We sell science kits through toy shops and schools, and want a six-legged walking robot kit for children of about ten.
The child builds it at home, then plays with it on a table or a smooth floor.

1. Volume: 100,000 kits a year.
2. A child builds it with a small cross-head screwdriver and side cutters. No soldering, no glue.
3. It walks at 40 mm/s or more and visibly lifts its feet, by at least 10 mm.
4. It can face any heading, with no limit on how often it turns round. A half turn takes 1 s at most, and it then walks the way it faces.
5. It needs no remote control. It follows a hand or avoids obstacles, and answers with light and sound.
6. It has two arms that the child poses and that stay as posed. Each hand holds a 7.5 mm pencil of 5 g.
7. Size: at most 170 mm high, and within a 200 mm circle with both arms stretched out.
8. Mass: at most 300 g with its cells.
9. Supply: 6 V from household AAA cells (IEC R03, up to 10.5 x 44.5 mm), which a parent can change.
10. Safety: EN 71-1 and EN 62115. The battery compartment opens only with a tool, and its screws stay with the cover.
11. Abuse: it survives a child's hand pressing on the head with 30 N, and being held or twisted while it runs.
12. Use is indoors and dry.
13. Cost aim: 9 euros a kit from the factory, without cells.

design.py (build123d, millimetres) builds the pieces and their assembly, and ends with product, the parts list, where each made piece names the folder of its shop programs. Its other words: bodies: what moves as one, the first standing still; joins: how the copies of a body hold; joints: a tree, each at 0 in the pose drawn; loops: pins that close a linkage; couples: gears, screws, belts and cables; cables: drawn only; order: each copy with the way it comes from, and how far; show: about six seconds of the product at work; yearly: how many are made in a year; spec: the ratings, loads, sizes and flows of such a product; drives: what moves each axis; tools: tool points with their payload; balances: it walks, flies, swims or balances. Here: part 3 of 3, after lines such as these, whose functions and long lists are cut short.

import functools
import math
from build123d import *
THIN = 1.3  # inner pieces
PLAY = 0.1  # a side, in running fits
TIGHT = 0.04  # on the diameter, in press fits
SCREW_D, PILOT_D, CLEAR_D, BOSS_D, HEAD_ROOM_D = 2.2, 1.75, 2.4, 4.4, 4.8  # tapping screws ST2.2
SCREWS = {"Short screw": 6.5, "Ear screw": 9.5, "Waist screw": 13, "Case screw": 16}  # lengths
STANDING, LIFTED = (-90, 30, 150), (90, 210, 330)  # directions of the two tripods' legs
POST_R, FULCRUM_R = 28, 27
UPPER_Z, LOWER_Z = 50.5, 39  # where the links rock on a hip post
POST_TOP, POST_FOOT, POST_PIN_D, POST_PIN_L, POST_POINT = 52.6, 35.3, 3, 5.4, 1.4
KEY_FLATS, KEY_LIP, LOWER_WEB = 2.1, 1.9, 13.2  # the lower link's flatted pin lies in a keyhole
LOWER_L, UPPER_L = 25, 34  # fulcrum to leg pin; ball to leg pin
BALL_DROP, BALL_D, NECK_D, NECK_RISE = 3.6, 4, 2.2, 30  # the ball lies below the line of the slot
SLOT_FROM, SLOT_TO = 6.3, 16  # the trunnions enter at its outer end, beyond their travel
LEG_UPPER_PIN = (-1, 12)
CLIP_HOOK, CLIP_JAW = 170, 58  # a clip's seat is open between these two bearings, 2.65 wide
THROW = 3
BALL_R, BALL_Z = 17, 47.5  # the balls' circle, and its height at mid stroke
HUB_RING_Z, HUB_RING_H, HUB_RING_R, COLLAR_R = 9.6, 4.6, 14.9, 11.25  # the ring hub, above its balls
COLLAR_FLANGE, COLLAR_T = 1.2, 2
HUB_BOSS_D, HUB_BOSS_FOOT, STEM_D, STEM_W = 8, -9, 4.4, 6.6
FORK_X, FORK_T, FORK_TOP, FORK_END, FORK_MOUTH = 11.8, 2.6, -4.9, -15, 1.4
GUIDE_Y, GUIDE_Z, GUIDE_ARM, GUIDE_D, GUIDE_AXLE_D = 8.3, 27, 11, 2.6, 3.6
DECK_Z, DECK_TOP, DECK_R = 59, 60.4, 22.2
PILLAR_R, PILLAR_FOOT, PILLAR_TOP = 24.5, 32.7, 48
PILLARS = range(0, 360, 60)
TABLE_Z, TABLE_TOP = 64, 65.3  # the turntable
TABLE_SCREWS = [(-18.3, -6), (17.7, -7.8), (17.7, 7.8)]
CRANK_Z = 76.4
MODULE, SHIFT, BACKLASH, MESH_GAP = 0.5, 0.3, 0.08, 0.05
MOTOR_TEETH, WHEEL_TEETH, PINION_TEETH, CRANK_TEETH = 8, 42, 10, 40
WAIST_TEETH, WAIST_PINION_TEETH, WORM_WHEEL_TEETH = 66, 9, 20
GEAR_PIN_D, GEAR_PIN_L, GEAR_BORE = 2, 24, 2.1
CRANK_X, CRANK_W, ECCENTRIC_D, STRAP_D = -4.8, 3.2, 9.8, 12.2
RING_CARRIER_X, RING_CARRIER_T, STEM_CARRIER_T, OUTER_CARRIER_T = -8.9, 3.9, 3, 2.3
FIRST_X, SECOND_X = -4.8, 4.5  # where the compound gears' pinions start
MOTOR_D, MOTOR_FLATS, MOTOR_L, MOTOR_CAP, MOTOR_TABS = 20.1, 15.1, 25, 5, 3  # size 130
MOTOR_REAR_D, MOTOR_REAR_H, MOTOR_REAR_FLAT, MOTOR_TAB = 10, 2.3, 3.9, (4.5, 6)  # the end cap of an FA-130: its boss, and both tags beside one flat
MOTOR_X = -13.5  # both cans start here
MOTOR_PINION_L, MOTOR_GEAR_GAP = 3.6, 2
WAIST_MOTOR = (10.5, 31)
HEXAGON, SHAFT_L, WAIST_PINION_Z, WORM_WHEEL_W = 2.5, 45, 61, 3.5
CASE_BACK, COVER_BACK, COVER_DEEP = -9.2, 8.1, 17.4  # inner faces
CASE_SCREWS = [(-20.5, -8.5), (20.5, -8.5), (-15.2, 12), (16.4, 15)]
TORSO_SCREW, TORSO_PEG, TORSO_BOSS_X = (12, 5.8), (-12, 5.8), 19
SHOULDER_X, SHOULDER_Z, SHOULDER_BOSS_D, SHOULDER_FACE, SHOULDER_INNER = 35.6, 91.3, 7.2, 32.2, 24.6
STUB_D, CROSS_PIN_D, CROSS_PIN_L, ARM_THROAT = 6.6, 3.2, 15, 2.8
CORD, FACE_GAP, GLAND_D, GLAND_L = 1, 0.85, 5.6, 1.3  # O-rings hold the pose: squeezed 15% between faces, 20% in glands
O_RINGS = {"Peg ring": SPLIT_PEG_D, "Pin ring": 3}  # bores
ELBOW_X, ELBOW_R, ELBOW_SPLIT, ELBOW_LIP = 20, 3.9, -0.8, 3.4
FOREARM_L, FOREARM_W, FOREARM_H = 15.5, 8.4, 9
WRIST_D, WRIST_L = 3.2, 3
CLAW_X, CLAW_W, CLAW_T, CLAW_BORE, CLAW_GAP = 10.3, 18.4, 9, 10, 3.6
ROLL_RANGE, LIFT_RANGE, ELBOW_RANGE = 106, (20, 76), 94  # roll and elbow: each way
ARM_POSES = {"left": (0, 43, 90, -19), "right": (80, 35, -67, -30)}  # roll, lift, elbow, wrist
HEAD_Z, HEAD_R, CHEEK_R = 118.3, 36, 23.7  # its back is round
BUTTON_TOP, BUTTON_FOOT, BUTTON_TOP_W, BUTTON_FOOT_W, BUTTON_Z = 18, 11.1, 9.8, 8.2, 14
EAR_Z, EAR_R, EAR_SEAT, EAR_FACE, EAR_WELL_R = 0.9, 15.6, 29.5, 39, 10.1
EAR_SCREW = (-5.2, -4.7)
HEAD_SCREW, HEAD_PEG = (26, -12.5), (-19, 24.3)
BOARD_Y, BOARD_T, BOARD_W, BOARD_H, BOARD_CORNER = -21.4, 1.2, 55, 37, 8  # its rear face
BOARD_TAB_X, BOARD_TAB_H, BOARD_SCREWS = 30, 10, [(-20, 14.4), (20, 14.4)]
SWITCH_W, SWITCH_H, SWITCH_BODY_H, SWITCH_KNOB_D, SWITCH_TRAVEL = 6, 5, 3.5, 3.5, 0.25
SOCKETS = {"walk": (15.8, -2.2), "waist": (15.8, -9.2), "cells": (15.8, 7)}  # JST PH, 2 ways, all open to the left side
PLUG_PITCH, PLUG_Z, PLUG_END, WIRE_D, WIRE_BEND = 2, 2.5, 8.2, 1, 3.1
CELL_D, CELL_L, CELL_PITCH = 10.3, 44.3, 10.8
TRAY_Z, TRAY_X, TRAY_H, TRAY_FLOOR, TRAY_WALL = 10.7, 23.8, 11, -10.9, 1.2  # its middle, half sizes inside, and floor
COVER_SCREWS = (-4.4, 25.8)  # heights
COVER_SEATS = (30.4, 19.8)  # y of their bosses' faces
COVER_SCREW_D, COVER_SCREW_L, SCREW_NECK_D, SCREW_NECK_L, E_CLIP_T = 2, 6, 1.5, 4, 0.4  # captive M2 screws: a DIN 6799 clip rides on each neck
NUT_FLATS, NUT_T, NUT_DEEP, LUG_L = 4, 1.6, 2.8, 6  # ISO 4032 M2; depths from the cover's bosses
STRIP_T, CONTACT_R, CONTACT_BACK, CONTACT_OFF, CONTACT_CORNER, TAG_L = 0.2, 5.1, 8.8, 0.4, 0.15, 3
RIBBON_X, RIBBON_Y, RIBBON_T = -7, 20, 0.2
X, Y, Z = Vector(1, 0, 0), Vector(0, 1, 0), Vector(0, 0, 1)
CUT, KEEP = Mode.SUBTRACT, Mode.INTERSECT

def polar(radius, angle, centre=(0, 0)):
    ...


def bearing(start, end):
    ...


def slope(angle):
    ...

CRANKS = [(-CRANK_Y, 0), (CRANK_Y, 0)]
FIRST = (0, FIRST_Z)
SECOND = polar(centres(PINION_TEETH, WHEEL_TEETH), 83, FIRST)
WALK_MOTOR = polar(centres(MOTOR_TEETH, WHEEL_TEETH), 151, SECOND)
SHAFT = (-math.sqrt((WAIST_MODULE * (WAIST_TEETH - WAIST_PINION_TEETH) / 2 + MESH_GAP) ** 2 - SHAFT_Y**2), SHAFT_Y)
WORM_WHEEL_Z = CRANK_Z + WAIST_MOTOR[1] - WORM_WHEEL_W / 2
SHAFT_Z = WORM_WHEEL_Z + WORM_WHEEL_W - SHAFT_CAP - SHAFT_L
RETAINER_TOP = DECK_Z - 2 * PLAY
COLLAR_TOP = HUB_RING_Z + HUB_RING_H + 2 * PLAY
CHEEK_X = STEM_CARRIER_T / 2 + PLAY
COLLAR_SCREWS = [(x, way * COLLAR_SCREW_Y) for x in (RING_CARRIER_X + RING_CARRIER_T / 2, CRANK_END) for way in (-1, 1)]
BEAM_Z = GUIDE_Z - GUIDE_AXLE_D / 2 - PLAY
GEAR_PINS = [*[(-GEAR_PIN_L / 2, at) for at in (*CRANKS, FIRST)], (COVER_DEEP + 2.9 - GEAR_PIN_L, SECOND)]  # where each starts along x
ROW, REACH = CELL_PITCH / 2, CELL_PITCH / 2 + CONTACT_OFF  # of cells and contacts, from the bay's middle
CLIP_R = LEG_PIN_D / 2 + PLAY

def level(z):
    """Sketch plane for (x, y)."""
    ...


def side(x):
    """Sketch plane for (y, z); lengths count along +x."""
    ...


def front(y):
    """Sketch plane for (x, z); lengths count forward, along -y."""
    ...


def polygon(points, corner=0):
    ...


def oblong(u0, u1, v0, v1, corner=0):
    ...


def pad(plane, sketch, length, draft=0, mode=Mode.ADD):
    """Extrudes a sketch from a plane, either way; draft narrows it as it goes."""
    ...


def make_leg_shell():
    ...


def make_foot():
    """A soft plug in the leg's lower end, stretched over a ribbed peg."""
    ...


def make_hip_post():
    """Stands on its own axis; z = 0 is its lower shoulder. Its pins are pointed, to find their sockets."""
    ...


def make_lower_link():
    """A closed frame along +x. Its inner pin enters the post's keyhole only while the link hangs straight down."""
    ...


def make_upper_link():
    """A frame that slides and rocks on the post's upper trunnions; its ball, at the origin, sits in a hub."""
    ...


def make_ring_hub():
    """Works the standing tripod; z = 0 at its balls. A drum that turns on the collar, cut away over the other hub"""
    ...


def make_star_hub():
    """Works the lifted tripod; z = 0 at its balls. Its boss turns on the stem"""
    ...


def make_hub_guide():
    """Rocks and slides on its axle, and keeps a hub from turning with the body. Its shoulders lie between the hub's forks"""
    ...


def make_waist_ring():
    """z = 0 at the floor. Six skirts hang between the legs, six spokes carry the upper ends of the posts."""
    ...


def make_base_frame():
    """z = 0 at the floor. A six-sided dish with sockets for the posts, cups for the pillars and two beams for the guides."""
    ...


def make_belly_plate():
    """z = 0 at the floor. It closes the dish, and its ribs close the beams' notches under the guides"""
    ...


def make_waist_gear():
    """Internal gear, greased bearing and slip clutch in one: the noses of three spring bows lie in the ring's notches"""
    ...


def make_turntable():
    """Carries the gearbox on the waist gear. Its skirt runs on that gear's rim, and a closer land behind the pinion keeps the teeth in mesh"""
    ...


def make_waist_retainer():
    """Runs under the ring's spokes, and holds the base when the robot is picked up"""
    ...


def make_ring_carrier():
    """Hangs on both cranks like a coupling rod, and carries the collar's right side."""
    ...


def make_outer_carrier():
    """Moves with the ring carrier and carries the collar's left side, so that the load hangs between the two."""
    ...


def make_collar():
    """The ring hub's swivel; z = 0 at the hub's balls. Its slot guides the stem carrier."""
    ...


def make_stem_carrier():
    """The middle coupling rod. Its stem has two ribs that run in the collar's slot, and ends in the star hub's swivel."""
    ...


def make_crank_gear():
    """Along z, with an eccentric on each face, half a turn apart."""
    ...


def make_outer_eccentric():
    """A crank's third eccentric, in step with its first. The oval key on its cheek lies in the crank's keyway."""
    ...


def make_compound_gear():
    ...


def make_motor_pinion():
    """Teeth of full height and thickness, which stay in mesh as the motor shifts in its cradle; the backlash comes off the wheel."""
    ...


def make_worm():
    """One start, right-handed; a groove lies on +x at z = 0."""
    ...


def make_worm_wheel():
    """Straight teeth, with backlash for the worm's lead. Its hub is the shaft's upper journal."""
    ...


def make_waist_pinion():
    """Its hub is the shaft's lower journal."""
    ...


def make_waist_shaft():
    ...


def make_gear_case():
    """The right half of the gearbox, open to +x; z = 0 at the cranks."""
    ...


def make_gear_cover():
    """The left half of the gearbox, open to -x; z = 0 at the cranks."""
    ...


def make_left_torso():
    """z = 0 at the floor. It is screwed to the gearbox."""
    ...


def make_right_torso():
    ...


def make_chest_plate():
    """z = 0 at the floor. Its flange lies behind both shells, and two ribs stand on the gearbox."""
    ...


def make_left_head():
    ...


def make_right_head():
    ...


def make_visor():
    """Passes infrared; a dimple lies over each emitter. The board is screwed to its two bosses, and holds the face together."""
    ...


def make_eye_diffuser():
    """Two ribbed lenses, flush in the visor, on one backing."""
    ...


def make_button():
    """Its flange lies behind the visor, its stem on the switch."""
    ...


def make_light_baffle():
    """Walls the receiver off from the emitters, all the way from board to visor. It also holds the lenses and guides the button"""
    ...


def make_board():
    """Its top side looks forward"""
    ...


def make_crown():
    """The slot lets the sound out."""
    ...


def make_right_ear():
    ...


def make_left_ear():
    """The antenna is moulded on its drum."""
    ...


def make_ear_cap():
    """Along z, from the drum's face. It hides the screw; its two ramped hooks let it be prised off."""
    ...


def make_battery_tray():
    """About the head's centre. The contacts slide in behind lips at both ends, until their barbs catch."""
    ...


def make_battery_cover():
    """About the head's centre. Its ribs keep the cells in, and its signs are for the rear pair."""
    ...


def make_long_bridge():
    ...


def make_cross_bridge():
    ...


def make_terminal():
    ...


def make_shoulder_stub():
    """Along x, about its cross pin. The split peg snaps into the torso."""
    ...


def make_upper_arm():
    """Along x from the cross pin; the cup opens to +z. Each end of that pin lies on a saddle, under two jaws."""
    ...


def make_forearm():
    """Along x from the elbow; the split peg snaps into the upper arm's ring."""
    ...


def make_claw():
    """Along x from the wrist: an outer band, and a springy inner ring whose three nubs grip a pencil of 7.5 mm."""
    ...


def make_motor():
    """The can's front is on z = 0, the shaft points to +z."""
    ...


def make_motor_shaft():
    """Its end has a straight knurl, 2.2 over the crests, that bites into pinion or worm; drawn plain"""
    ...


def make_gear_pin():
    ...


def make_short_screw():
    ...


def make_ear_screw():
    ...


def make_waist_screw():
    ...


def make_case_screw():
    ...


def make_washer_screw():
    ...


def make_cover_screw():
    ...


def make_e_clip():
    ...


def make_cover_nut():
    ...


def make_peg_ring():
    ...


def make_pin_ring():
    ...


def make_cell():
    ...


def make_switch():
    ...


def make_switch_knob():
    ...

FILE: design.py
def plug_section(more):
    return polygon([(-2.25 - more, 0.8 - more), (2.25 + more, 0.8 - more), (2.25 + more, 4.1 + more), (0.6 + more, 4.1 + more), (0.6 + more, 4.9 + more),
                    (-0.6 - more, 4.9 + more), (-0.6 - more, 4.1 + more), (-2.25 - more, 4.1 + more)])


def make_socket():
    """JST S2B-PH-K: it lies on z = 0 over its pins, its keyed mouth looks along -y."""
    with BuildPart() as socket:
        pad(level(0), oblong(-2.95, 2.95, -6.25, 1.35), 4.8)
        pad(front(-0.6), plug_section(-TIGHT / 2), 6, mode=CUT)
    return socket.part


def make_plug():
    """JST PHR-2, as it sits in the socket."""
    with BuildPart() as plug:
        pad(front(-0.6), plug_section(0), PLUG_END - 0.6)
        pad(front(-6.3), oblong(-2.9, 2.9, 0.4, 4.5), PLUG_END - 6.3)
    return plug.part


# Where things stand


def seat(point, out):
    """For a screw: the middle of the face that it bears on, and the way its head looks."""
    return Plane(point, z_dir=out).location


def raised(angle):
    return Rot(0, -angle, 0)


def leg_places(direction):
    """Hip post, lower link, upper link and leg, worked out from the height of their hub."""
    ball, fulcrum, trunnion = (BALL_R, HUB_Z[direction in STANDING]), (FULCRUM_R, LOWER_Z), (FULCRUM_R, UPPER_Z)
    upper = bearing(ball, trunnion) - math.degrees(math.asin(BALL_DROP / math.dist(ball, trunnion)))
    knee = polar(UPPER_L, upper, polar(BALL_DROP, upper + 90, ball))
    span, pins = math.dist(fulcrum, knee), math.hypot(*LEG_UPPER_PIN)
    lower = bearing(fulcrum, knee) - math.degrees(math.acos((LOWER_L**2 + span**2 - pins**2) / (2 * LOWER_L * span)))
    ankle = polar(LOWER_L, lower, fulcrum)
    tilt = bearing(ankle, knee) - bearing((0, 0), LEG_UPPER_PIN)
    places = {"post": ((POST_R, POST_FOOT), 0), "lower": (fulcrum, lower), "upper": (ball, upper), "leg": (ankle, tilt)}
    return {name: Rot(0, 0, direction) * Pos(r, 0, z) * raised(angle) for name, ((r, z), angle) in places.items()}


def arm_places(way, roll, lift, elbow, wrist):
    stub = Pos(way * SHOULDER_X, 0, SHOULDER_Z) * Plane((0, 0, 0), way * X, -Z).location * Rot(roll, 0, 0)
    upper = stub * raised(lift)
    fore = upper * Pos(ELBOW_X, 0, 0) * Rot(0, 0, elbow)
    return {"stub": stub, "upper": upper, "fore": fore, "claw": fore * Pos(FOREARM_L, 0, 0) * Rot(wrist, 0, 0)}


def meshed(at, count, mate_at, mate_count, mate_turn):
    """The turn that puts a gear's teeth into its mate's gaps."""
    line = bearing(mate_at, at)
    return line + 180 - (180 - mate_count * (line - mate_turn)) / count


def on_axle(x, at, turn=0):
    return GEARBOX * side(x).location * Pos(*at) * Rot(0, 0, turn)


def bay_end(way, y, z):
    return HEAD * Plane((way * TRAY_X, y, TRAY_Z + z), Y, -way * X).location


HUB_Z = {True: BALL_Z + THROW, False: BALL_Z - THROW}  # the standing tripod's hub is the higher one
GEARBOX, HEAD, RING_HUB, STAR_HUB = (Pos(0, 0, z) for z in (CRANK_Z, HEAD_Z, HUB_Z[True], HUB_Z[False]))
LEGS = [leg_places(direction) for direction in STANDING + LIFTED]
ARMS = [arm_places(1, *ARM_POSES["left"]), arm_places(-1, *ARM_POSES["right"])]
GUIDES = [Pos(0, way * GUIDE_Y, GUIDE_Z) for way in (1, -1)]
FIRST_TURN = meshed(FIRST, PINION_TEETH, CRANKS[0], CRANK_TEETH, 0)
SECOND_TURN = meshed(SECOND, PINION_TEETH, FIRST, WHEEL_TEETH, FIRST_TURN)
MOTOR_TURN = meshed(WALK_MOTOR, MOTOR_TEETH, SECOND, WHEEL_TEETH, SECOND_TURN)
SHAFT_TURN = bearing((0, 0), SHAFT) * (1 - WAIST_TEETH / WAIST_PINION_TEETH)
WORM_TURN = 360 * (SHAFT[0] - MOTOR_X + MOTOR_GEAR_GAP) / (math.pi * MODULE) - WORM_WHEEL_TEETH * (SHAFT_TURN - 90)
MOTORS = [on_axle(MOTOR_X + MOTOR_L, WALK_MOTOR, 90), on_axle(MOTOR_X, WAIST_MOTOR) * Rot(0, 180, 0)]
BOARD = HEAD * front(BOARD_Y).location
SWITCH = BOARD * Pos(0, BUTTON_Z, BOARD_T)
PLUGS = [BOARD * Pos(*at) * Rot(0, 180, 0) * Rot(0, 0, -90) for at in SOCKETS.values()]
EARS = [HEAD * Plane((way * EAR_SEAT, 0, EAR_Z), Y, way * X).location for way in (1, -1)]
TERMINALS = [bay_end(1, -ROW, z) for z in (REACH, -REACH)]  # plus, minus
CELLS = [HEAD * seat((-way * CELL_L / 2, y, TRAY_Z + z), way * X) for y, z, way in ((-ROW, ROW, 1), (-ROW, -ROW, -1), (ROW, ROW, -1), (ROW, -ROW, 1))]

if __name__ == "__main__":
    leg_shell, foot, hip_post, lower_link, upper_link = make_leg_shell(), make_foot(), make_hip_post(), make_lower_link(), make_upper_link()
    hub_guide, crank_gear, compound_gear, gear_pin = make_hub_guide(), make_crank_gear(), make_compound_gear(), make_gear_pin()
    outer_eccentric, cover_screw, e_clip, cover_nut = make_outer_eccentric(), make_cover_screw(), make_e_clip(), make_cover_nut()
    motor, motor_shaft, cell, socket, plug = make_motor(), make_motor_shaft(), make_cell(), make_socket(), make_plug()
    shoulder_stub, upper_arm, forearm, claw = make_shoulder_stub(), make_upper_arm(), make_forearm(), make_claw()
    ear_cap, long_bridge, terminal, peg_ring, pin_ring = make_ear_cap(), make_long_bridge(), make_terminal(), make_peg_ring(), make_pin_ring()
    short_screw, ear_screw, waist_screw, case_screw = make_short_screw(), make_ear_screw(), make_waist_screw(), make_case_screw()
    short_seats = [
        *[seat((*polar(PILLAR_R, angle), PILLAR_FOOT - THIN), -Z) for angle in PILLARS[::2]],
        seat((0, 0, BEAM_Z - THIN), -Z),
        *[RING_HUB * seat((*at, COLLAR_TOP - COLLAR_T), -Z) for at in COLLAR_SCREWS],
        *[GEARBOX * seat((way * (TORSO_BOSS_X + THIN), *TORSO_SCREW), way * X) for way in (1, -1)],
        HEAD * seat((THIN, *HEAD_SCREW), X),
        *[BOARD * seat((*at, 0), -Z) for at in BOARD_SCREWS],
    ]
    cover_seats = [HEAD * Plane((0, y, z), X, Y).location for z, y in zip(COVER_SCREWS, COVER_SEATS)]
    peg_seats = [arm["stub"] * seat((SHOULDER_FACE - GLAND_L / 2 - SHOULDER_X, 0, 0), X) for arm in ARMS]
    peg_seats += [arm["fore"] * Pos(0, 0, ELBOW_SPLIT + PLAY + GLAND_L / 2) for arm in ARMS]
    pin_seats = [arm["stub"] * seat((0, way * (STUB_D / 2 + PLAY + FACE_GAP / 2), 0), Y) for arm in ARMS for way in (1, -1)]
    pin_seats += [arm["claw"] * seat((PLAY / 2 - WRIST_L - FACE_GAP / 2, 0, 0), X) for arm in ARMS]
    assembly = Compound(children=[
        Pos() * make_waist_ring(),  # Waist ring-1
        Pos() * make_base_frame(),  # Base frame-1
        Pos() * make_belly_plate(),  # Belly plate-1
        Pos(0, 0, DECK_TOP) * make_waist_gear(),  # Waist gear-1
        *[leg["post"] * hip_post for leg in LEGS],  # Hip post
        *[leg["lower"] * lower_link for leg in LEGS],  # Lower link
        *[leg["upper"] * upper_link for leg in LEGS],  # Upper link
        *[leg["leg"] * leg_shell for leg in LEGS],  # Leg shell
        *[leg["leg"] * foot for leg in LEGS],  # Foot
        RING_HUB * make_ring_hub(),  # Ring hub-1
        RING_HUB * make_collar(),  # Collar-1
        STAR_HUB * make_star_hub(),  # Star hub-1
        STAR_HUB * seat((0, 0, HUB_BOSS_FOOT - PLAY), -Z) * make_washer_screw(),  # Washer screw-1
        *[place * hub_guide for place in GUIDES],  # Hub guide
        Pos(0, 0, TABLE_Z) * make_turntable(),  # Turntable-1
        Pos(0, 0, RETAINER_TOP) * make_waist_retainer(),  # Waist retainer-1
        *[seat((*at, RETAINER_TOP - THIN), -Z) * waist_screw for at in TABLE_SCREWS],  # Waist screw
        GEARBOX * make_gear_case(),  # Gear case-1
        GEARBOX * make_gear_cover(),  # Gear cover-1
        *[on_axle(COVER_BACK + THIN, at) * case_screw for at in CASE_SCREWS],  # Case screw
        *[on_axle(x, at) * gear_pin for x, at in GEAR_PINS],  # Gear pin
        GEARBOX * Pos(0, 0, THROW) * make_ring_carrier(),  # Ring carrier-1
        GEARBOX * Pos(0, 0, THROW) * make_outer_carrier(),  # Outer carrier-1
        GEARBOX * Pos(0, 0, -THROW) * make_stem_carrier(),  # Stem carrier-1
        *[on_axle(CRANK_X, at) * crank_gear for at in CRANKS],  # Crank gear
        *[on_axle(CHEEK_X, at) * outer_eccentric for at in CRANKS],  # Outer eccentric
        on_axle(FIRST_X, FIRST, FIRST_TURN) * compound_gear,  # Compound gear-1
        on_axle(SECOND_X, SECOND, SECOND_TURN) * compound_gear,  # Compound gear-2
        *[place * motor for place in MOTORS],  # Motor
        *[place * motor_shaft for place in MOTORS],  # Motor shaft
        on_axle(MOTOR_X + MOTOR_L + MOTOR_GEAR_GAP, WALK_MOTOR, MOTOR_TURN) * make_motor_pinion(),  # Motor pinion-1
        MOTORS[1] * Pos(0, 0, MOTOR_GEAR_GAP) * Rot(0, 0, WORM_TURN) * make_worm(),  # Worm-1
        Pos(*SHAFT, SHAFT_Z) * Rot(0, 0, SHAFT_TURN) * make_waist_shaft(),  # Waist shaft-1
        Pos(*SHAFT, WAIST_PINION_Z) * Rot(0, 0, SHAFT_TURN) * make_waist_pinion(),  # Waist pinion-1
        Pos(*SHAFT, WORM_WHEEL_Z) * Rot(0, 0, SHAFT_TURN) * make_worm_wheel(),  # Worm wheel-1
        Pos() * make_left_torso(),  # Left torso-1
        Pos() * make_right_torso(),  # Right torso-1
        Pos() * make_chest_plate(),  # Chest plate-1
        HEAD * make_left_head(),  # Left head-1
        HEAD * make_right_head(),  # Right head-1
        HEAD * make_visor(),  # Visor-1
        HEAD * make_eye_diffuser(),  # Eye diffuser-1
        HEAD * make_button(),  # Button-1

        HEAD * make_light_baffle(),  # Light baffle-1
        HEAD * make_crown(),  # Crown-1
        EARS[0] * make_left_ear(),  # Left ear-1
        EARS[1] * make_right_ear(),  # Right ear-1
        *[place * Pos(0, 0, EAR_FACE - EAR_SEAT) * ear_cap for place in EARS],  # Ear cap
        *[HEAD * seat((way * (EAR_SEAT + THIN), *EAR_SCREW), way * X) * ear_screw for way in (1, -1)],  # Ear screw
        BOARD * make_board(),  # Board-1
        SWITCH * make_switch(),  # Switch-1
        SWITCH * make_switch_knob(),  # Switch knob-1
        *[place * socket for place in PLUGS],  # Socket
        *[place * plug for place in PLUGS],  # Plug
        HEAD * make_battery_tray(),  # Battery tray-1
        HEAD * make_battery_cover(),  # Battery cover-1
        *[place * Pos(0, 0, THIN) * cover_screw for place in cover_seats],  # Cover screw
        *[place * Pos(0, 0, -E_CLIP_T) * e_clip for place in cover_seats],  # E-clip
        *[place * Pos(0, 0, -NUT_DEEP - NUT_T) * cover_nut for place in cover_seats],  # Cover nut
        *[bay_end(-1, -ROW, z) * long_bridge for z in (REACH, -REACH)],  # Long bridge
        bay_end(1, ROW, 0) * make_cross_bridge(),  # Cross bridge-1
        *[place * terminal for place in TERMINALS],  # Terminal
        *[place * cell for place in CELLS],  # Cell
        *[arm["stub"] * shoulder_stub for arm in ARMS],  # Shoulder stub
        *[arm["upper"] * upper_arm for arm in ARMS],  # Upper arm
        *[arm["fore"] * forearm for arm in ARMS],  # Forearm
        *[arm["claw"] * claw for arm in ARMS],  # Claw
        *[place * peg_ring for place in peg_seats],  # Peg ring
        *[place * pin_ring for place in pin_seats],  # Pin ring
        *[place * short_screw for place in short_seats],  # Short screw
    ])


def spot(place, *point):
    """A point of a placed piece, in the product's frame."""
    return [round(v, 4) for v in (place * Pos(*point)).position]


def axis_of(place, way):
    return [round(v, 6) for v in (place * Pos(way)).position - place.position]


def copies(name, *numbers):
    return [f"{name}-{number}" for number in numbers]


def firsts(*names):
    return [f"{name}-1" for name in names]


def made(material, finish, *names, **more):
    return {name: {"folder": name.lower().replace(" ", "_"), "material": material, "finish": finish, **more} for name in names}


def hinge(name, on, moves, place, way, **more):
    return {"name": name, "type": "hinge", "on": on, "moves": moves, "at": spot(place, 0, 0, 0), "axis": axis_of(place, way), **more}


def put(names, way, travel=30):
    return {"put": [names] if isinstance(names, str) else names, "from": list(way), "travel": travel}


def group(name, first, *steps):
    return {"group": name, "steps": [{"put": [first] if isinstance(first, str) else first}, *steps]}


def lead(plug, pole, corners, end):
    """One wire from a plug's pole, round some corners about the head's centre, to its tag. The first corner lies straight out from the plug."""
    start = Vector(spot(PLUGS[plug], (pole - 0.5) * PLUG_PITCH, -PLUG_END, PLUG_Z))
    points = [start, start + X * (WIRE_BEND + PLAY), *[Vector(corner) + Z * HEAD_Z for corner in corners], Vector(end)]
    ways = [(b - a).normalized() for a, b in zip(points, points[1:])]
    stops = [(start, ways[0])]
    for corner, before, after in zip(points[1:], ways, ways[1:]):
        run = WIRE_BEND * slope(before.get_angle(after) / 2)
        stops += [(corner - before * run, before), (corner + after * run, after)]
    stops.append((points[-1], ways[-1]))
    return {"d": WIRE_D, "finish": ("red plastic", "black plastic")[pole], "through": [["body", list(stop), list(way)] for stop, way in stops]}


def service_loop(y):
    """A bight of wire between board and tray."""
    return [(-1, y, -3.5), (-1, y, 12), (-9, y, 12), (-9, y, -3.5)]


def ribbon():
    radius = CELL_D / 2 + 1.5 * RIBBON_T
    stops = [((RIBBON_Y + 0.3, TRAY_Z + ROW + radius), -Y)]
    for z, angles in ((ROW, (90, 135, 180)), (-ROW, (180, 225, 270))):
        stops += [(polar(radius - 0.1, angle, (-ROW, TRAY_Z + z)), (0, *polar(1, angle + 90))) for angle in angles]
    stops.append(((RIBBON_Y, TRAY_Z - ROW - radius), Y))
    return {"d": RIBBON_T, "finish": "red cloth", "through": [["body", spot(HEAD, RIBBON_X, *at), list(way)] for at, way in stops]}


def motor_tag(k, way):
    return spot(MOTORS[k], way * MOTOR_TAB[0], MOTOR_TAB[1], -MOTOR_L - MOTOR_TABS)


def cell_tag(pole):
    return spot(TERMINALS[pole], TRAY_FLOOR - TRAY_WALL + ROW - PLAY - TAG_L, 0, STRIP_T / 2)


TEAL, BLACK, GREY, WHITE = "#1fb9bd plastic", "#26292b plastic", "#44484b plastic", "#ece9e0 plastic"
MOTOR_NAME, SWITCH_NAME = "small brushed DC motor 130, 6 V, 12500 rpm, knurled shaft", "tactile switch 6 x 6 x 5, surface mount, 1.6 N"
MOTOR_RPM, MOTOR_RATED, MOTOR_STALL = 9400, 0.0009, 0.0026  # N m at 0.25 A, and at the 0.73 A that cells, fuses and bridge let through
WALK_RATIO = WHEEL_TEETH / MOTOR_TEETH * WHEEL_TEETH / PINION_TEETH * CRANK_TEETH / PINION_TEETH
WAIST_RATIO = WORM_WHEEL_TEETH * WAIST_TEETH / WAIST_PINION_TEETH
WALK_YIELD, WAIST_YIELD = 0.72, 0.38  # three spur stages; a worm and a spur stage
SIX, SIDES = range(1, 7), ("left", "right")
TRUNNION = (FULCRUM_R - POST_R, 0, UPPER_Z - POST_FOOT)  # the upper one, on its post
SWING = math.ceil(math.degrees(math.asin(THROW / (POST_R - BALL_R))))  # of a leg about its post, each way
HUBS, EAR_DRUMS = ["ring hub"] * 3 + ["star hub"] * 3, firsts("Left ear", "Right ear")

bodies = {
    "base": firsts("Waist ring", "Base frame", "Belly plate", "Waist gear") + copies("Short screw", 1, 2, 3, 4),  # the gear slips in the ring when forced
    "body": firsts("Turntable", "Waist retainer", "Gear case", "Gear cover", "Left torso", "Right torso", "Chest plate", "Left head", "Right head", "Visor",
                   "Eye diffuser", "Light baffle", "Crown", "Left ear", "Right ear", "Board", "Switch", "Battery tray", "Battery cover", "Cross bridge")
    + [copy for name in ("Motor", "Ear cap", "Ear screw", "Long bridge", "Terminal", "Cover screw", "E-clip", "Cover nut") for copy in copies(name, 1, 2)]
    + [copy for name in ("Waist screw", "Socket", "Plug") for copy in copies(name, 1, 2, 3)]
    + [copy for name in ("Case screw", "Gear pin", "Cell") for copy in copies(name, 1, 2, 3, 4)] + copies("Short screw", *range(9, 14)),
    "front crank": firsts("Crank gear", "Outer eccentric"), "rear crank": ["Crank gear-2", "Outer eccentric-2"],
    "first gear": ["Compound gear-1"], "second gear": ["Compound gear-2"],
    "walk rotor": firsts("Motor shaft", "Motor pinion"), "waist rotor": ["Motor shaft-2", "Worm-1"],
    "waist shaft": firsts("Waist shaft", "Waist pinion", "Worm wheel"),
    "ring carrier": firsts("Ring carrier", "Outer carrier", "Collar") + copies("Short screw", 5, 6, 7, 8), "stem carrier": firsts("Stem carrier", "Washer screw"),
    "ring hub": ["Ring hub-1"], "star hub": ["Star hub-1"], "guide 1": ["Hub guide-1"], "guide 2": ["Hub guide-2"],
    "button": firsts("Button", "Switch knob"),  # the cap only rests on the knob
}
joints = [
    hinge("waist", "base", "body", Pos(0, 0, TABLE_Z), Z),
    hinge("walk", "body", "front crank", on_axle(CRANK_X, CRANKS[0]), Z),
    hinge("rear crank", "body", "rear crank", on_axle(CRANK_X, CRANKS[1]), Z),
    hinge("first gear", "body", "first gear", on_axle(FIRST_X, FIRST), Z),
    hinge("second gear", "body", "second gear", on_axle(SECOND_X, SECOND), Z),
    hinge("walk rotor", "body", "walk rotor", MOTORS[0], Z),
    hinge("waist shaft", "body", "waist shaft", Pos(*SHAFT, TABLE_TOP), Z),
    hinge("waist rotor", "body", "waist rotor", MOTORS[1], -Z),
    hinge("ring swivel", "ring carrier", "ring hub", RING_HUB * Pos(0, 0, HUB_RING_Z + HUB_RING_H / 2), Z),
    hinge("star swivel", "stem carrier", "star hub", STAR_HUB, Z),
    {"name": "button", "type": "slide", "on": "body", "moves": "button", "at": spot(SWITCH, 0, 0, SWITCH_BODY_H), "axis": list(Y), "range": [0, SWITCH_TRAVEL]},
]
loops, joins = [], [
    ["Motor pinion-1", "Motor shaft-1", "press"], ["Worm-1", "Motor shaft-2", "press"], ["Worm wheel-1", "Waist shaft-1", "press"],
    ["Waist pinion-1", "Waist shaft-1", "press"], ["Switch-1", "Board-1", "solder"],
    *[[f"Socket-{k}", "Board-1", "solder"] for k in (1, 2, 3)], *[[f"Plug-{k}", f"Socket-{k}", "press"] for k in (1, 2, 3)],
    *[[strip, "Battery tray-1", "snap"] for strip in (*copies("Terminal", 1, 2), *copies("Long bridge", 1, 2), "Cross bridge-1")],
]
for k, (carrier, x, z, hub, guide) in enumerate((("ring carrier", RING_CARRIER_X + RING_CARRIER_T / 2, THROW, "ring hub", GUIDES[0]), ("stem carrier", 0, -THROW, "star hub", GUIDES[1])), 1):
    joints += [
        hinge(carrier, "front crank", carrier, on_axle(x, (CRANKS[0][0], z)), Z),
        {**hinge(f"guide {k}", "base", f"guide {k}", guide, X), "type": "turn-slide"},
    ]
    loops += [
        {"between": [carrier, "rear crank"], "at": spot(on_axle(x, CRANKS[1]), 0, z, 0), "axis": list(X)},
        *[{"type": "slot", "between": [hub, f"guide {k}"], "at": spot(guide, way * (FORK_X + FORK_T / 2), 0, GUIDE_ARM), "axis": list(X), "along": list(Z)} for way in (-1, 1)],
    ]
    joins += [[f"Ear cap-{k}", EAR_DRUMS[k - 1], "snap"], [f"Cover nut-{k}", "Battery tray-1", "press"]]
for k, leg, hub in zip(SIX, LEGS, HUBS):
    post, lower, upper, shell = f"Hip post-{k}", f"Lower link-{k}", f"Upper link-{k}", f"Leg shell-{k}"
    bodies |= {f"post {k}": [post], f"lower link {k}": [lower], f"upper link {k}": [upper], f"leg {k}": [shell, f"Foot-{k}"]}
    joints += [
        hinge(f"swing {k}", "base", f"post {k}", leg["post"], Z, range=[-SWING, SWING]),
        hinge(f"lift {k}", f"post {k}", f"lower link {k}", leg["lower"], Y),
        hinge(f"tilt {k}", f"lower link {k}", f"leg {k}", leg["leg"], Y),
        hinge(f"knee {k}", f"leg {k}", f"upper link {k}", leg["upper"] * Pos(UPPER_L, 0, BALL_DROP), Y),
    ]
    loops += [
        {"type": "slot", "between": [f"upper link {k}", f"post {k}"], "at": spot(leg["post"], *TRUNNION), "axis": axis_of(leg["post"], Y), "along": axis_of(leg["upper"], X)},
        {"type": "ball", "between": [hub, f"upper link {k}"], "at": spot(leg["upper"], 0, 0, 0), "axis": list(Z)},
    ]
    joins += [[f"Foot-{k}", shell, "press"], [upper, f"{hub.capitalize()}-1", "snap"], [upper, shell, "snap"], [lower, shell, "snap"]]
for k, name, arm in zip((1, 2), SIDES, ARMS):
    chain = [f"{name.capitalize()} torso-1", f"Shoulder stub-{k}", f"Upper arm-{k}", f"Forearm-{k}", f"Claw-{k}"]
    links = ["body", *[f"{name} {link}" for link in ("stub", "upper arm", "forearm", "claw")]]
    roll, lift, elbow, wrist = ARM_POSES[name]
    axes = [
        ("shoulder", "stub", X, {"range": [-ROLL_RANGE - roll, ROLL_RANGE - roll], "after": {f"{name} elbow": -elbow}}),
        ("arm lift", "upper", -Y, {"range": [end - lift for end in LIFT_RANGE]}),
        ("elbow", "fore", Z, {"range": [-ELBOW_RANGE - elbow, ELBOW_RANGE - elbow]}),
        ("wrist", "claw", X, {}),
    ]
    rings = [[f"Peg ring-{k}", *copies("Pin ring", 2 * k - 1, 2 * k)], [], [f"Peg ring-{k + 2}"], [f"Pin ring-{k + 4}"]]  # what each link carries
    holders = [[rings[0][0], chain[0]], [rings[0][1], chain[2]], [rings[2][0], chain[2]], [rings[3][0], chain[3]]]
    for n, (joint, place, way, travel) in enumerate(axes):
        bodies[links[n + 1]] = [chain[n + 1], *rings[n]]
        joints.append(hinge(f"{name} {joint}", links[n], links[n + 1], arm[place], way, holds_by=holders[n], **travel))
        joins.append([chain[n + 1], chain[n], "snap"])


def hip(k, leg):
    """The lower link, hanging down, drops into the post's keyhole and swings up. The post goes into the upper link's entry grooves and along its slots."""
    run = SLOT_TO - (leg["upper"].inverse() * leg["post"] * Pos(TRUNNION)).position.X
    swing = {"at": spot(leg["lower"], 0, 0, 0), "axis": axis_of(leg["lower"], Y), "angle": round(Vector(axis_of(leg["lower"], X)).get_angle(-Z), 2)}
    lower = {"put": [f"Lower link-{k}"], "turn": swing, "path": [list(Z * (KEY_LIP + CLIP_R)), axis_of(leg["post"], X * -12)]}
    post = {"put": [f"@post {k}"], "path": [axis_of(leg["upper"], X * run), axis_of(leg["upper"], Z * -14)]}
    return [group(f"post {k}", f"Hip post-{k}", lower), group(f"hip {k}", f"Upper link-{k}", post)]


def leg_step(k, leg):
    """The leg comes in along its links, with its hooks under their pins, and is pushed up until the jaws close."""
    x, z = polar(2.1, (CLIP_HOOK + CLIP_JAW) / 2 + 180)
    return {"put": [f"@leg {k}"], "path": [axis_of(leg["leg"], Vector(x, 0, z)), axis_of(leg["leg"], X * 3), axis_of(leg["upper"], X * 25)]}


def arm_groups(k, arm):
    """The O-rings go on first; then each link is clipped in from the back of the one before."""
    back = {place: axis_of(arm[place], -Z) for place in arm}
    return [
        group(f"hand {k}", f"Claw-{k}", put(f"Pin ring-{k + 4}", axis_of(arm["claw"], -X), 6)),
        group(f"forearm {k}", f"Forearm-{k}", put(f"Peg ring-{k + 2}", axis_of(arm["fore"], Z), 8), put(f"@hand {k}", back["fore"], 16)),
        group(f"arm {k}", f"Shoulder stub-{k}", put(f"Peg ring-{k}", axis_of(arm["stub"], -X), 12),
              *[put(f"Pin ring-{2 * k - n}", axis_of(arm["stub"], way * Y), 8) for n, way in ((1, 1), (0, -1))],
              put(f"Upper arm-{k}", back["upper"], 16), put(f"@forearm {k}", back["fore"], 16)),
    ]


# Gears, eccentrics, swivels and thrust ring are greased as they go in.
# Motors and terminals come with their leads and plugs on; each plug is passed through its window, in gearbox or tray, first.
order = [
    group("walk motor", firsts("Motor", "Motor shaft"), put("Motor pinion-1", X)),
    group("waist motor", ["Motor-2", "Motor shaft-2"], put("Worm-1", -X)),
    group("waist shaft", "Waist shaft-1", put("Worm wheel-1", Z)),
    group("board", "Board-1", put(firsts("Switch", "Switch knob"), -Y), put(copies("Socket", 1, 2, 3), Y)),
    group("face", "Visor-1", put(firsts("Eye diffuser", "Button"), Y), put("Light baffle-1", Y), put("@board", Y), put(copies("Short screw", 12, 13), Y)),
    group("bay", "Battery tray-1", put(copies("Terminal", 1, 2) + copies("Long bridge", 1, 2), Y, 45), put("Cross bridge-1", Y, 45), put(copies("Cover nut", 1, 2), X)),
    group("door", "Battery cover-1", put(copies("Cover screw", 1, 2), Y), put(copies("E-clip", 1, 2), -X, 6)),
    *[step for k, leg in zip(SIX, LEGS) for step in hip(k, leg)],
    *[group(hub, f"{hub.capitalize()}-1", *[put(f"@hip {k}", Z, 35) for k in SIX if HUBS[k - 1] == hub]) for hub in ("ring hub", "star hub")],
    *[step for k, arm in enumerate(ARMS, 1) for step in arm_groups(k, arm)],
    *[group(f"leg {k}", f"Leg shell-{k}", put(f"Foot-{k}", axis_of(leg["leg"], -X), 25)) for k, leg in zip(SIX, LEGS)],
    {"put": ["Gear case-1"]}, put(copies("Gear pin", 1, 2, 3, 4), X), put("Ring carrier-1", X, 40), put(copies("Crank gear", 1, 2), X), put("Stem carrier-1", X),
    put(copies("Outer eccentric", 1, 2), X), put("Outer carrier-1", X),
    put("Compound gear-1", X), put("@walk motor", X, 45), put("@waist motor", X, 50), put("Compound gear-2", X), put("Gear cover-1", X),
    put(copies("Case screw", 1, 2, 3, 4), X), put("@waist shaft", Z, 60), put("Turntable-1", -Z, 40), put("Waist pinion-1", -Z),
    put("Chest plate-1", -Y), put("Right torso-1", -X), put("Left torso-1", X), put("Short screw-9", X), put("Short screw-10", -X),
    put("Right head-1", -X, 45), put("Right ear-1", -X), put("Ear screw-2", -X), put("Ear cap-2", -X),
    put("@face", X, 80), put("@bay", X, 70), put(copies("Plug", 1, 2, 3), X, 15), put("Crown-1", X, 45),
    put("Left head-1", X, 45), put("Short screw-11", X, 40), put("Left ear-1", X), put("Ear screw-1", X), put("Ear cap-1", X),
    put("Waist gear-1", -Z, 40), put("Waist ring-1", -Z, 40), put("Waist retainer-1", -Z, 40), put(copies("Waist screw", 1, 2, 3), -Z, 45),
    put("@ring hub", -Z, 40), put("Collar-1", -Z, 40), put(copies("Short screw", 5, 6, 7, 8), -Z, 40), put("@star hub", -Z), put("Washer screw-1", -Z),
    put("Base frame-1", -Z), put(copies("Short screw", 1, 2, 3), -Z), put("Hub guide-1", -Z), put("Hub guide-2", -Z), put("Belly plate-1", -Z), put("Short screw-4", -Z),
    *[leg_step(k, leg) for k, leg in zip(SIX, LEGS)],
    put("@arm 1", X), put("@arm 2", -X),
    put(copies("Cell", 1, 2), Y, 55), put(copies("Cell", 3, 4), Y, 45), put("@door", Y),
]

product = {
    "name": "Follo six-legged walking robot kit",
    "yearly": 100000,
    "pieces": {
        **made("ABS", TEAL, "Left head", "Right head", "Ear cap", "Battery cover", "Left torso", "Right torso", "Upper arm", "Forearm", "Leg shell"),
        **made("ABS", GREY, "Waist ring", "Base frame", "Belly plate", "Hip post", "Lower link", "Chest plate", "Shoulder stub", "Claw", "Left ear", "Right ear", "Crown", "Button"),
        **made("ABS", BLACK, "Gear case", "Gear cover", "Waist retainer", "Battery tray", "Light baffle"),
        **made("acetal (POM)", GREY, "Upper link"),
        **made("acetal (POM)", BLACK, "Ring carrier", "Outer carrier", "Stem carrier", "Collar", "Hub guide", "Waist gear"),
        **made("acetal (POM)", WHITE, "Compound gear", "Motor pinion", "Worm", "Waist pinion"),
        **made("PA6", WHITE, "Crank gear", "Outer eccentric", "Worm wheel"),
        **made("PA6", BLACK, "Ring hub", "Star hub"),
        **made("PA6-GF30", BLACK, "Turntable"),
        **made("TPE", GREY, "Foot"),
        **made("PC", "#33363a plastic", "Visor"),
        **made("PC", "#58b4ff plastic", "Eye diffuser"),
        **made("spring steel", "nickel", "Long bridge", "Cross bridge", "Terminal", flexible=True),
        **made("stainless steel 303", "stainless steel", "Waist shaft"),
        **made("FR4", "green", "Board"),
        "Motor": {"bought": MOTOR_NAME, "material": "steel", "finish": "zinc steel", "grams": 16.6},
        "Motor shaft": {"bought": MOTOR_NAME, "material": "steel", "finish": "steel", "grams": 0.27},
        "Switch": {"bought": SWITCH_NAME, "material": "PA6", "finish": "black plastic", "grams": 0.25},
        "Switch knob": {"bought": SWITCH_NAME, "material": "acetal (POM)", "finish": "black plastic", "grams": 0.03},
        "Socket": {"bought": "JST S2B-PH-K socket, 2 ways, 2 A", "material": "PA6", "finish": WHITE, "grams": 0.15},
        "Plug": {"bought": "JST PHR-2 plug, 2 ways, 2 A", "material": "PA6", "finish": WHITE, "grams": 0.15},
        "Cell": {"bought": "CELL AAA", "grams": 11.5},
        **{name: {"bought": f"ORING {bore_d}x{CORD}"} for name, bore_d in O_RINGS.items()},
        "Gear pin": {"bought": f"ISO2338 {GEAR_PIN_D}x{GEAR_PIN_L}"},
        **{name: {"bought": f"TAPPING {SCREW_D}x{length}"} for name, length in SCREWS.items()},
        "Cover screw": {"bought": "captive pan head screw M2 x 6, neck 1.5 x 4", "material": "steel", "finish": "zinc steel", "grams": 0.22,
                        "threads": [{"male": True, "d": COVER_SCREW_D, "pitch": 0.4, "from": [0, 0, -SCREW_NECK_L], "to": [0, 0, -COVER_SCREW_L]}]},
        "E-clip": {"bought": f"DIN6799 {SCREW_NECK_D}"},
        "Cover nut": {"bought": f"ISO4032 M{COVER_SCREW_D}"},
        "Washer screw": {"bought": "tapping screw ST2.2 x 6.5 with washer head 7", "material": "steel", "finish": "zinc steel", "grams": 0.45,
                         "threads": [{"male": True, "d": SCREW_D, "pitch": -0.8, "from": [0, 0, 0], "to": [0, 0, -SCREWS["Short screw"]]}]},
    },
    "bodies": bodies,
    "joins": joins,
    "joints": joints,
    "loops": loops,
    "couples": [
        {"follows": "first gear", "drive": "walk", "ratio": -CRANK_TEETH / PINION_TEETH, "between": ["Compound gear-1", "Crank gear-1"]},
        {"follows": "rear crank", "drive": "first gear", "ratio": -PINION_TEETH / CRANK_TEETH, "between": ["Crank gear-2", "Compound gear-1"]},
        {"follows": "second gear", "drive": "first gear", "ratio": -WHEEL_TEETH / PINION_TEETH, "between": ["Compound gear-2", "Compound gear-1"]},
        {"follows": "walk rotor", "drive": "second gear", "ratio": -WHEEL_TEETH / MOTOR_TEETH, "between": ["Motor pinion-1", "Compound gear-2"]},
        {"follows": "waist shaft", "drive": "waist", "ratio": -WAIST_TEETH / WAIST_PINION_TEETH, "between": ["Waist pinion-1", "Waist gear-1"]},
        {"follows": "waist rotor", "drive": "waist shaft", "ratio": WORM_WHEEL_TEETH, "between": ["Worm-1", "Worm wheel-1"]},
    ],
    "drives": [
        {"joint": joint, "by": [f"Motor-{k}", f"Motor shaft-{k}"], "rated": round(MOTOR_RATED * ratio * share, 3), "peak": round(MOTOR_STALL * ratio * share, 2), "speed": round(6 * MOTOR_RPM / ratio)}
        for k, joint, ratio, share in ((1, "walk", WALK_RATIO, WALK_YIELD), (2, "waist", WAIST_RATIO, WAIST_YIELD))
    ],
    "tools": [{"on": f"Claw-{k}", "at": spot(arm["claw"], CLAW_X, 0, 0), "payload_kg": 0.005} for k, arm in enumerate(ARMS, 1)],
    "balances": True,
    # 6 V from four AAA cells: two leads to J1, a 0.75 A resettable fuse, a MOSFET against reversed cells, and the DRV8833's two bridges.
    # Bridge B feeds the walking motor by J2, bridge A the waist motor by J3. A motor runs at 0.25 A, and stalls at 0.73 A in this circuit.
    # The bridges return through a shunt: the controller stops the motors when they draw 0.6 A for half a second. Behind that, each has a 0.35 A resettable fuse.
    # 3.3 V, 250 mA from the board's regulator: controller, emitters, receiver, sounder and button, all on the board.
    # The button has the controller switch off bridges and receiver, and sleep. No wire crosses the waist.
    # With the left head shell off, all three plugs are in reach, and each lead has 15 mm or more to spare.
    "cables": [
        lead(0, 0, [(27.2, -13.1, -3.8), *service_loop(-13.3), (-17.5, -15.4, -3.5)], motor_tag(0, 1)),
        lead(0, 1, [(27.2, -11.9, -5.6), (18, -14.6, -4.8), *service_loop(-14.6), (-19, -17.2, -3.5), (-17.8, -17.2, -16)], motor_tag(0, -1)),
        lead(1, 0, [(27, -11.5, -9.4), (22.6, -2, -17), (22.6, 11, -17), (22.6, 11, -6)], motor_tag(1, 1)),
        lead(1, 1, [(27, -11.5, -11.6), (21, -3, -18.2), (21, 13, -18.2), (22, 18, -5.5)], motor_tag(1, -1)),
        lead(2, 0, [(27.2, -18.4, 14.4), (19, -18.4, 14.4), (14, -18.9, 11.2), (5, -18.9, 11.2), (5, -14.6, 16.5)], cell_tag(0)),
        lead(2, 1, [(27.2, -15.4, 12.6), (2, -15.4, 12.6), (2, -14.6, 4.9)], cell_tag(1)),
        ribbon(),
    ],
    "order": order,
    "show": [
        {"light": True, "move": {"walk": 720}, "seconds": 1.8, "steady": True},
        {"move": {"waist": 90, "left elbow": -90, "right elbow": 67}, "seconds": 0.8},
        {"move": {"walk": 1080, "left shoulder": -70, "right shoulder": -60, "left wrist": 90, "right wrist": 90}, "seconds": 1, "steady": True},
        {"move": {"walk": 1440, "left shoulder": 0, "right shoulder": 0, "left arm lift": -15, "right arm lift": -10}, "seconds": 1, "steady": True},
        {"move": {"waist": 360, **{f"{name} {joint}": 0 for name in SIDES for joint in ("arm lift", "elbow", "wrist")}}, "seconds": 1.6},
    ],
    "spec": {"grams": 300, "volts": 6, "loads": [{"on": "Crown-1", "newtons": 30, "way": [0, 0, -1]}]},  # a child's hand on the head
}
